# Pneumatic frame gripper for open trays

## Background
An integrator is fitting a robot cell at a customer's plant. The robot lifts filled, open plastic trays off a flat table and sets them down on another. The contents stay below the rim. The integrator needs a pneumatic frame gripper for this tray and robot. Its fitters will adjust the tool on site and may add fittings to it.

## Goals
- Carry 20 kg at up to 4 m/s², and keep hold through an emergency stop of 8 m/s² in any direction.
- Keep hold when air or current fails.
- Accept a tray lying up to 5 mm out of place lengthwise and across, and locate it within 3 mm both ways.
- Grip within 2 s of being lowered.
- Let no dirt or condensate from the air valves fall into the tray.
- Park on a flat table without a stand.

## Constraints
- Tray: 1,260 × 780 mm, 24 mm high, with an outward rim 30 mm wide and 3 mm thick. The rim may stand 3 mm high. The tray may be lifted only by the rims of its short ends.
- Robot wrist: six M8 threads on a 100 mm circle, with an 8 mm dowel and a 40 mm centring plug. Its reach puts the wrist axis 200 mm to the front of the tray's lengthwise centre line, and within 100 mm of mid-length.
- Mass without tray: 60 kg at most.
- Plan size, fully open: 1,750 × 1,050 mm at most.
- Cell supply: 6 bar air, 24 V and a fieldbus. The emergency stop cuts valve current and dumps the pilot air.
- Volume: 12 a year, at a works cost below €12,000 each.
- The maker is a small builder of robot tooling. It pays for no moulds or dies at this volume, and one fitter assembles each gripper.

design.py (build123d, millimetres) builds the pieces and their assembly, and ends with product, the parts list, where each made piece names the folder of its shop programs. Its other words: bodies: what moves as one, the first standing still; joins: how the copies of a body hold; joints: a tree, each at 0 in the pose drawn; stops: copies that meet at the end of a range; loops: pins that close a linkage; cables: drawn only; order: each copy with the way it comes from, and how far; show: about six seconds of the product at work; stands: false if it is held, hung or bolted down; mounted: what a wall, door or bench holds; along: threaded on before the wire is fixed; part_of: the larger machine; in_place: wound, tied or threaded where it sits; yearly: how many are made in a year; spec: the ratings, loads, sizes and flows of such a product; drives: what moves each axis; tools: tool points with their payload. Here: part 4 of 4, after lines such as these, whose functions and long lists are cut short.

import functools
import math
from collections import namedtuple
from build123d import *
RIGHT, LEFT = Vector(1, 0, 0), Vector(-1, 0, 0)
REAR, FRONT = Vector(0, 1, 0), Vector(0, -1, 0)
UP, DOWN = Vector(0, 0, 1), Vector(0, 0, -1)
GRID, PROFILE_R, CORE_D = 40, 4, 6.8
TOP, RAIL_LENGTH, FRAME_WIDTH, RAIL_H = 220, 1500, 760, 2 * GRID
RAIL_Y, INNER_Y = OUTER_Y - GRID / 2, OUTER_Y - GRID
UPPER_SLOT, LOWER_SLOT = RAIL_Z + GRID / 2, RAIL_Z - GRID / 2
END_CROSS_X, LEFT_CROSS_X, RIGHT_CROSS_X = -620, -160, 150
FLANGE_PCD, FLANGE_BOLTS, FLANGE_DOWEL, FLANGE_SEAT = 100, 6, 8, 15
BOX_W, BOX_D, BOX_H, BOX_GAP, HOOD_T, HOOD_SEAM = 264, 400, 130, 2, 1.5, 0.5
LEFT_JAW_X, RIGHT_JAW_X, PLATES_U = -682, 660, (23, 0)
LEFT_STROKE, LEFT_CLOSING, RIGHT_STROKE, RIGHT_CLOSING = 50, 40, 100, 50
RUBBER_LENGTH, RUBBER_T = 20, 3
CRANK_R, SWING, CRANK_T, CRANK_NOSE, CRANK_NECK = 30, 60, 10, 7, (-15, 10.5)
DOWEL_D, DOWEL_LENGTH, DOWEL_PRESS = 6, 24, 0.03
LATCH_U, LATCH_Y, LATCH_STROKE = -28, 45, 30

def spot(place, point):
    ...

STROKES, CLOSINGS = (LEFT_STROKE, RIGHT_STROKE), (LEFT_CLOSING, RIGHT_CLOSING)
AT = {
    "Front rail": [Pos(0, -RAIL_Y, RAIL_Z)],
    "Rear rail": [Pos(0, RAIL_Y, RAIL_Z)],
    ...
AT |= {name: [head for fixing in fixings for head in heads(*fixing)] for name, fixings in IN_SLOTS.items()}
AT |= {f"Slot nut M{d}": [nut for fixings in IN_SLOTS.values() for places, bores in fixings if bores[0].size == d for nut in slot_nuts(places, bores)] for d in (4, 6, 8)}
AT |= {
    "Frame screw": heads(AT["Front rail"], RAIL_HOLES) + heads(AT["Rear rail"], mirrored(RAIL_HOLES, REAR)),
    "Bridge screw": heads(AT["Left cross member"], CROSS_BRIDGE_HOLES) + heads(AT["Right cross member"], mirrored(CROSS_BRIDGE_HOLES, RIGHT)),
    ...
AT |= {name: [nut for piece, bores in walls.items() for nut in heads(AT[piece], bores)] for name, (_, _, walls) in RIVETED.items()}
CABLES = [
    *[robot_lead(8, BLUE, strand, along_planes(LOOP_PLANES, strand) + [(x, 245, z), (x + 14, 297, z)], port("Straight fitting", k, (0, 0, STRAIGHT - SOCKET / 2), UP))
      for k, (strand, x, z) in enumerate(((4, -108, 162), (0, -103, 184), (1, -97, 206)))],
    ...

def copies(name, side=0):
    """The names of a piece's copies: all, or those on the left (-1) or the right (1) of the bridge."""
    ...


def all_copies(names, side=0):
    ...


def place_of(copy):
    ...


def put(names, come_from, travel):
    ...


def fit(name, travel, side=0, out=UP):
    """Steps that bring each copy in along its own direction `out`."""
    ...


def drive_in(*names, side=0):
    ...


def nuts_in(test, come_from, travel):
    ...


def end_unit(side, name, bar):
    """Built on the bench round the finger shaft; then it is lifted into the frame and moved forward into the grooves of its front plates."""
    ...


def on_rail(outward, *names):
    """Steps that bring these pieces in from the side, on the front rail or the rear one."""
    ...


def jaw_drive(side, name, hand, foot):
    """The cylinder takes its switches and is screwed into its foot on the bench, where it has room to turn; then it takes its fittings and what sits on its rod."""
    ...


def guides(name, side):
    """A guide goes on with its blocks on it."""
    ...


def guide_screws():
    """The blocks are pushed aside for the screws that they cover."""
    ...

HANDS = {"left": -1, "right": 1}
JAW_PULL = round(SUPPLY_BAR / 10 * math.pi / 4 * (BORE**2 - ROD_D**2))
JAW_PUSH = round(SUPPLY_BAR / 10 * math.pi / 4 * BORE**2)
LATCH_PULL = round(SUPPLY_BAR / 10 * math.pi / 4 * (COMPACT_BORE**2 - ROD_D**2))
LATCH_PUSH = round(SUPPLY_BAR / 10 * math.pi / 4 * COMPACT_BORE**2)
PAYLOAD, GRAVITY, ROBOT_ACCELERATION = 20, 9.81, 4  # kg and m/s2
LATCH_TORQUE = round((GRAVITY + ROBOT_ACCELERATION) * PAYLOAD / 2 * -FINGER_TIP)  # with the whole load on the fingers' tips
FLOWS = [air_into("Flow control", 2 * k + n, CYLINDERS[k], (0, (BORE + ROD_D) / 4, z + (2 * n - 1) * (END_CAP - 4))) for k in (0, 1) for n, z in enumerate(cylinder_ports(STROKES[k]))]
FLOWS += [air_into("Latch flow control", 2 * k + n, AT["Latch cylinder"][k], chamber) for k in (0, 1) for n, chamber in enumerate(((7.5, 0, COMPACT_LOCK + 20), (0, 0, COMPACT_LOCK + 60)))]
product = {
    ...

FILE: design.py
    "joints": [
        {"name": "left jaw", "type": "slide", "on": "frame", "moves": "left jaw", "at": [LEFT_JAW_X, 0, LOWER_SLOT], "axis": list(RIGHT), "range": [LEFT_CLOSING - LEFT_STROKE, LEFT_CLOSING]},
        {"name": "right jaw", "type": "slide", "on": "frame", "moves": "right jaw", "at": [RIGHT_JAW_X, 0, LOWER_SLOT], "axis": list(LEFT), "range": [RIGHT_CLOSING - RIGHT_STROKE, RIGHT_CLOSING]},
        *[{"name": f"{hand} latch", "type": "slide", "on": f"{hand} jaw", "moves": f"{hand} yoke", "at": list(place.position), "axis": list(DOWN), "range": [0, LATCH_STROKE]} for hand, place in zip(HANDS, AT["Latch rod"])],
        *[{"name": f"{hand} fingers", "type": "hinge", "on": f"{hand} jaw", "moves": f"{hand} fingers", "at": list(place.position), "axis": list(FRONT * HANDS[hand]), "range": [0, SWING]} for hand, place in zip(HANDS, AT["Finger shaft"])],
    ],
    "loops": [{"between": [f"{hand} yoke", f"{hand} fingers"], "type": "slot", "at": list(spot(pin, UP * (DOWEL_LENGTH / 2))), "axis": list(REAR), "along": list(RIGHT)} for hand, pin in zip(HANDS, AT["Crank pin"])],
    "stops": [
        *[{"joint": f"{hand} jaw", "at": closing, "between": [f"Jaw beam-{k + 1}", f"Shock absorber-{2 * k + 1}"]} for k, (hand, closing) in enumerate(zip(HANDS, CLOSINGS))],
        *[{"joint": f"{hand} jaw", "at": closing - stroke, "between": [f"Catch pin-{pin}", f"Stop block-{stop}"]} for hand, closing, stroke, pin, stop in zip(HANDS, CLOSINGS, STROKES, (1, 3), (2, 3))],
    ],
    "drives": [  # rated: drawing in, which shuts; peak: pushing out, which opens. The brakes are the rod locks
        *[{"joint": f"{hand} jaw", "by": [f"{hand.title()} cylinder-1", f"{hand.title()} piston rod-1"], "rated": JAW_PULL, "peak": JAW_PUSH, "speed": speed, "brake": True} for hand, speed in zip(HANDS, (200, 250))],
        *[{"joint": f"{hand} latch", "by": [f"Latch cylinder-{k + 1}", f"Latch rod-{k + 1}"], "rated": LATCH_PULL, "peak": LATCH_PUSH, "speed": 100, "brake": True} for k, hand in enumerate(HANDS)],
    ],
    "tools": [{"on": f"Finger pad-{3 * k + 2}", "at": list(spot(AT["Finger pad"][3 * k + 1], UP * RUBBER_T)), "payload_kg": PAYLOAD / 2} for k in (0, 1)],
    "cables": CABLES,
    "order": [
        # Frame
        {"put": ["Bridge-1"]},
        put(["Left cross member-1"], LEFT, 30), put(["Right cross member-1"], RIGHT, 30),
        nuts_in(lambda p: abs(p.Y) < INNER_Y - 1 and p.X > END_CROSS_X + GRID, FRONT, 2 * INNER_Y + 20),
        *drive_in("Bridge screw"),
        put(["Rear rail-1"], REAR, 30), nuts_in(lambda p: p.Y > INNER_Y - 1, LEFT, RAIL_LENGTH + 20),
        put(["End cross member-1"], FRONT, 30), nuts_in(lambda p: abs(p.Y) < INNER_Y - 1 and p.X < END_CROSS_X + GRID, FRONT, 2 * INNER_Y + 20),
        put(["Front rail-1"], FRONT, 30), nuts_in(lambda p: p.Y < 1 - INNER_Y, LEFT, RAIL_LENGTH + 20),
        *drive_in("Frame screw"),
        put(copies("Gusset"), UP, 50), *drive_in("Gusset screw"),
        *fit("Top slot cover", 10), *fit("Side slot cover", 10), *fit("End cap", 15),
        # Guides and stops
        *guides("Short guide", -1), *guides("Long guide", 1), *guide_screws(),
        put(copies("Stop block"), DOWN, 20), *drive_in("Stop screw"), *fit("Shock absorber", 80), *fit("Absorber nut", 20),
        # End units: the front plates go on before them, the rear plates after them
        *on_rail(FRONT, "Guide shim", "Carriage plate", "Trailing plate", "Block screw"),
        *end_unit(-1, "left unit", "Short side bar"), *end_unit(1, "right unit", "Long side bar"),
        *on_rail(FRONT, "Plate screw", "Trailing screw"),
        *on_rail(REAR, "Guide shim", "Carriage plate", "Trailing plate", "Block screw", "Plate screw", "Trailing screw"),
        put(copies("Corner pad"), DOWN, 30), *drive_in("Pad screw"),
        # Valve box
        {"group": "valve box", "steps": [
            {"put": ["Box base-1"]}, *fit("Rivet nut M4", 15), *fit("Rivet nut M5", 15),
            put(["Valve manifold-1", *copies("Solenoid valve")], UP, 30), *drive_in("Manifold screw"),
            put([c for c in all_copies(("Elbow 4", "Elbow 6", "Elbow 8")) if place_of(c).position.X < LEFT_CROSS_X], DOWN, 10),
            put(["Top-hat rail-1"], UP, 30), *drive_in("Top-hat screw"),
            *[put([device], UP, 20) for device in all_copies(("IO module", "Earth terminal", "Terminal", "Fuse terminal"))],
            *fit("Gland", 12), *fit("Gland nut", 10),
        ]},
        put(["@valve box"], DOWN, 100),
        *drive_in("Base screw"),

        # Jaw drives
        *jaw_drive(-1, "left drive", "Left", "Nose foot"), *jaw_drive(1, "right drive", "Right", "Tail foot"), put(["Push rod-1"], RIGHT, 20),
        put(["Drive bracket-1"], RIGHT, 30), *drive_in("Bracket screw"), put(["Push rod washer-1"], RIGHT, 20), put(["Push rod nut-1"], RIGHT, 20),
        # Air inlet and plugs
        put(["Inlet block-1"], FRONT, 20), *drive_in("Inlet screw"), *fit("Straight fitting", 8),
        put([c for c in all_copies(("Elbow 6", "Elbow 8")) if place_of(c).position.X > LEFT_CROSS_X], DOWN, 10),
        put(["Distributor-1"], LEFT, 20), *drive_in("Distributor screw"), *fit("Sensor plug", 10),
        put(["Robot plug-1"], RIGHT, 20), *drive_in("Plug screw"),
        put(copies("Saddle"), UP, 12), {"put": ["Spiral wrap-1"], "in_place": "wound"},
        put(["Cross saddle-1"], DOWN, 12), {"put": ["Lead tie-1"], "in_place": "tied"}, put(["Spare plug-1"], UP, 200),
        {"put": all_copies(("Loop tie", "Pair tie")), "in_place": "tied"},
        # Pan and covers
        put(["Sub-frame-1"], FRONT, 30), put(["Rear hanger-1", "Low hanger-1"], REAR, 30), *drive_in("Strap screw"), *fit("Strip nut", 15),
        {"group": "pan", "steps": [{"put": ["Pan rib-1"]}, *fit("Rib nut", 15), put(["Pan-1"], DOWN, 40), *drive_in("Rib screw"), *fit("Rim nut", 15)]},
        put(["@pan"], DOWN, 100),
        put(["Front strip-1"], FRONT, 30), put(["Rear strip-1"], REAR, 30), *drive_in("Strip screw"),
        put(["Box hood-1"], UP, BOX_H + 10), *drive_in("Hood screw"),
        put(["Tray-1"], DOWN, 30),  # no part of the gripper: the robot lowers the gripper over it
    ],
    "show": [
        {"move": {"left latch": LATCH_STROKE, "right latch": LATCH_STROKE}, "seconds": 0.6},
        {"move": {"left jaw": LEFT_CLOSING - LEFT_STROKE, "right jaw": RIGHT_CLOSING - RIGHT_STROKE}, "seconds": 0.7},
        {"move": {"left jaw": LEFT_CLOSING, "right jaw": RIGHT_CLOSING}, "seconds": 1.2},
        {"move": {"left latch": 0, "right latch": 0}, "seconds": 0.8},
        {"move": {"left latch": 0, "right latch": 0}, "seconds": 0.9},
        {"move": {"left latch": LATCH_STROKE, "right latch": LATCH_STROKE}, "seconds": 0.7},
        {"move": {"left jaw": 0, "right jaw": 0}, "seconds": 0.8},
        {"move": {"left latch": 0, "right latch": 0}, "seconds": 0.5},
    ],
    "spec": {
        "grams": 52000,
        "volts": 24,
        "watts": 20,
        "mates": [["Bridge-1", f"PCD {FLANGE_PCD}"]],
        "work": [{"drive": f"{hand} latch", "by": "fluid", "out": f"{hand} fingers", "travel": SWING, "newtons": LATCH_TORQUE, "rated": LATCH_PULL} for hand in HANDS],
        "flows": FLOWS,  # the tubes and the insides of the inlet block and valves lie before these points
        "loads": [{"on": pad, "newtons": round((GRAVITY + ROBOT_ACCELERATION) * PAYLOAD / len(AT["Finger pad"])), "way": list(DOWN)} for pad in copies("Finger pad")],
    },
}
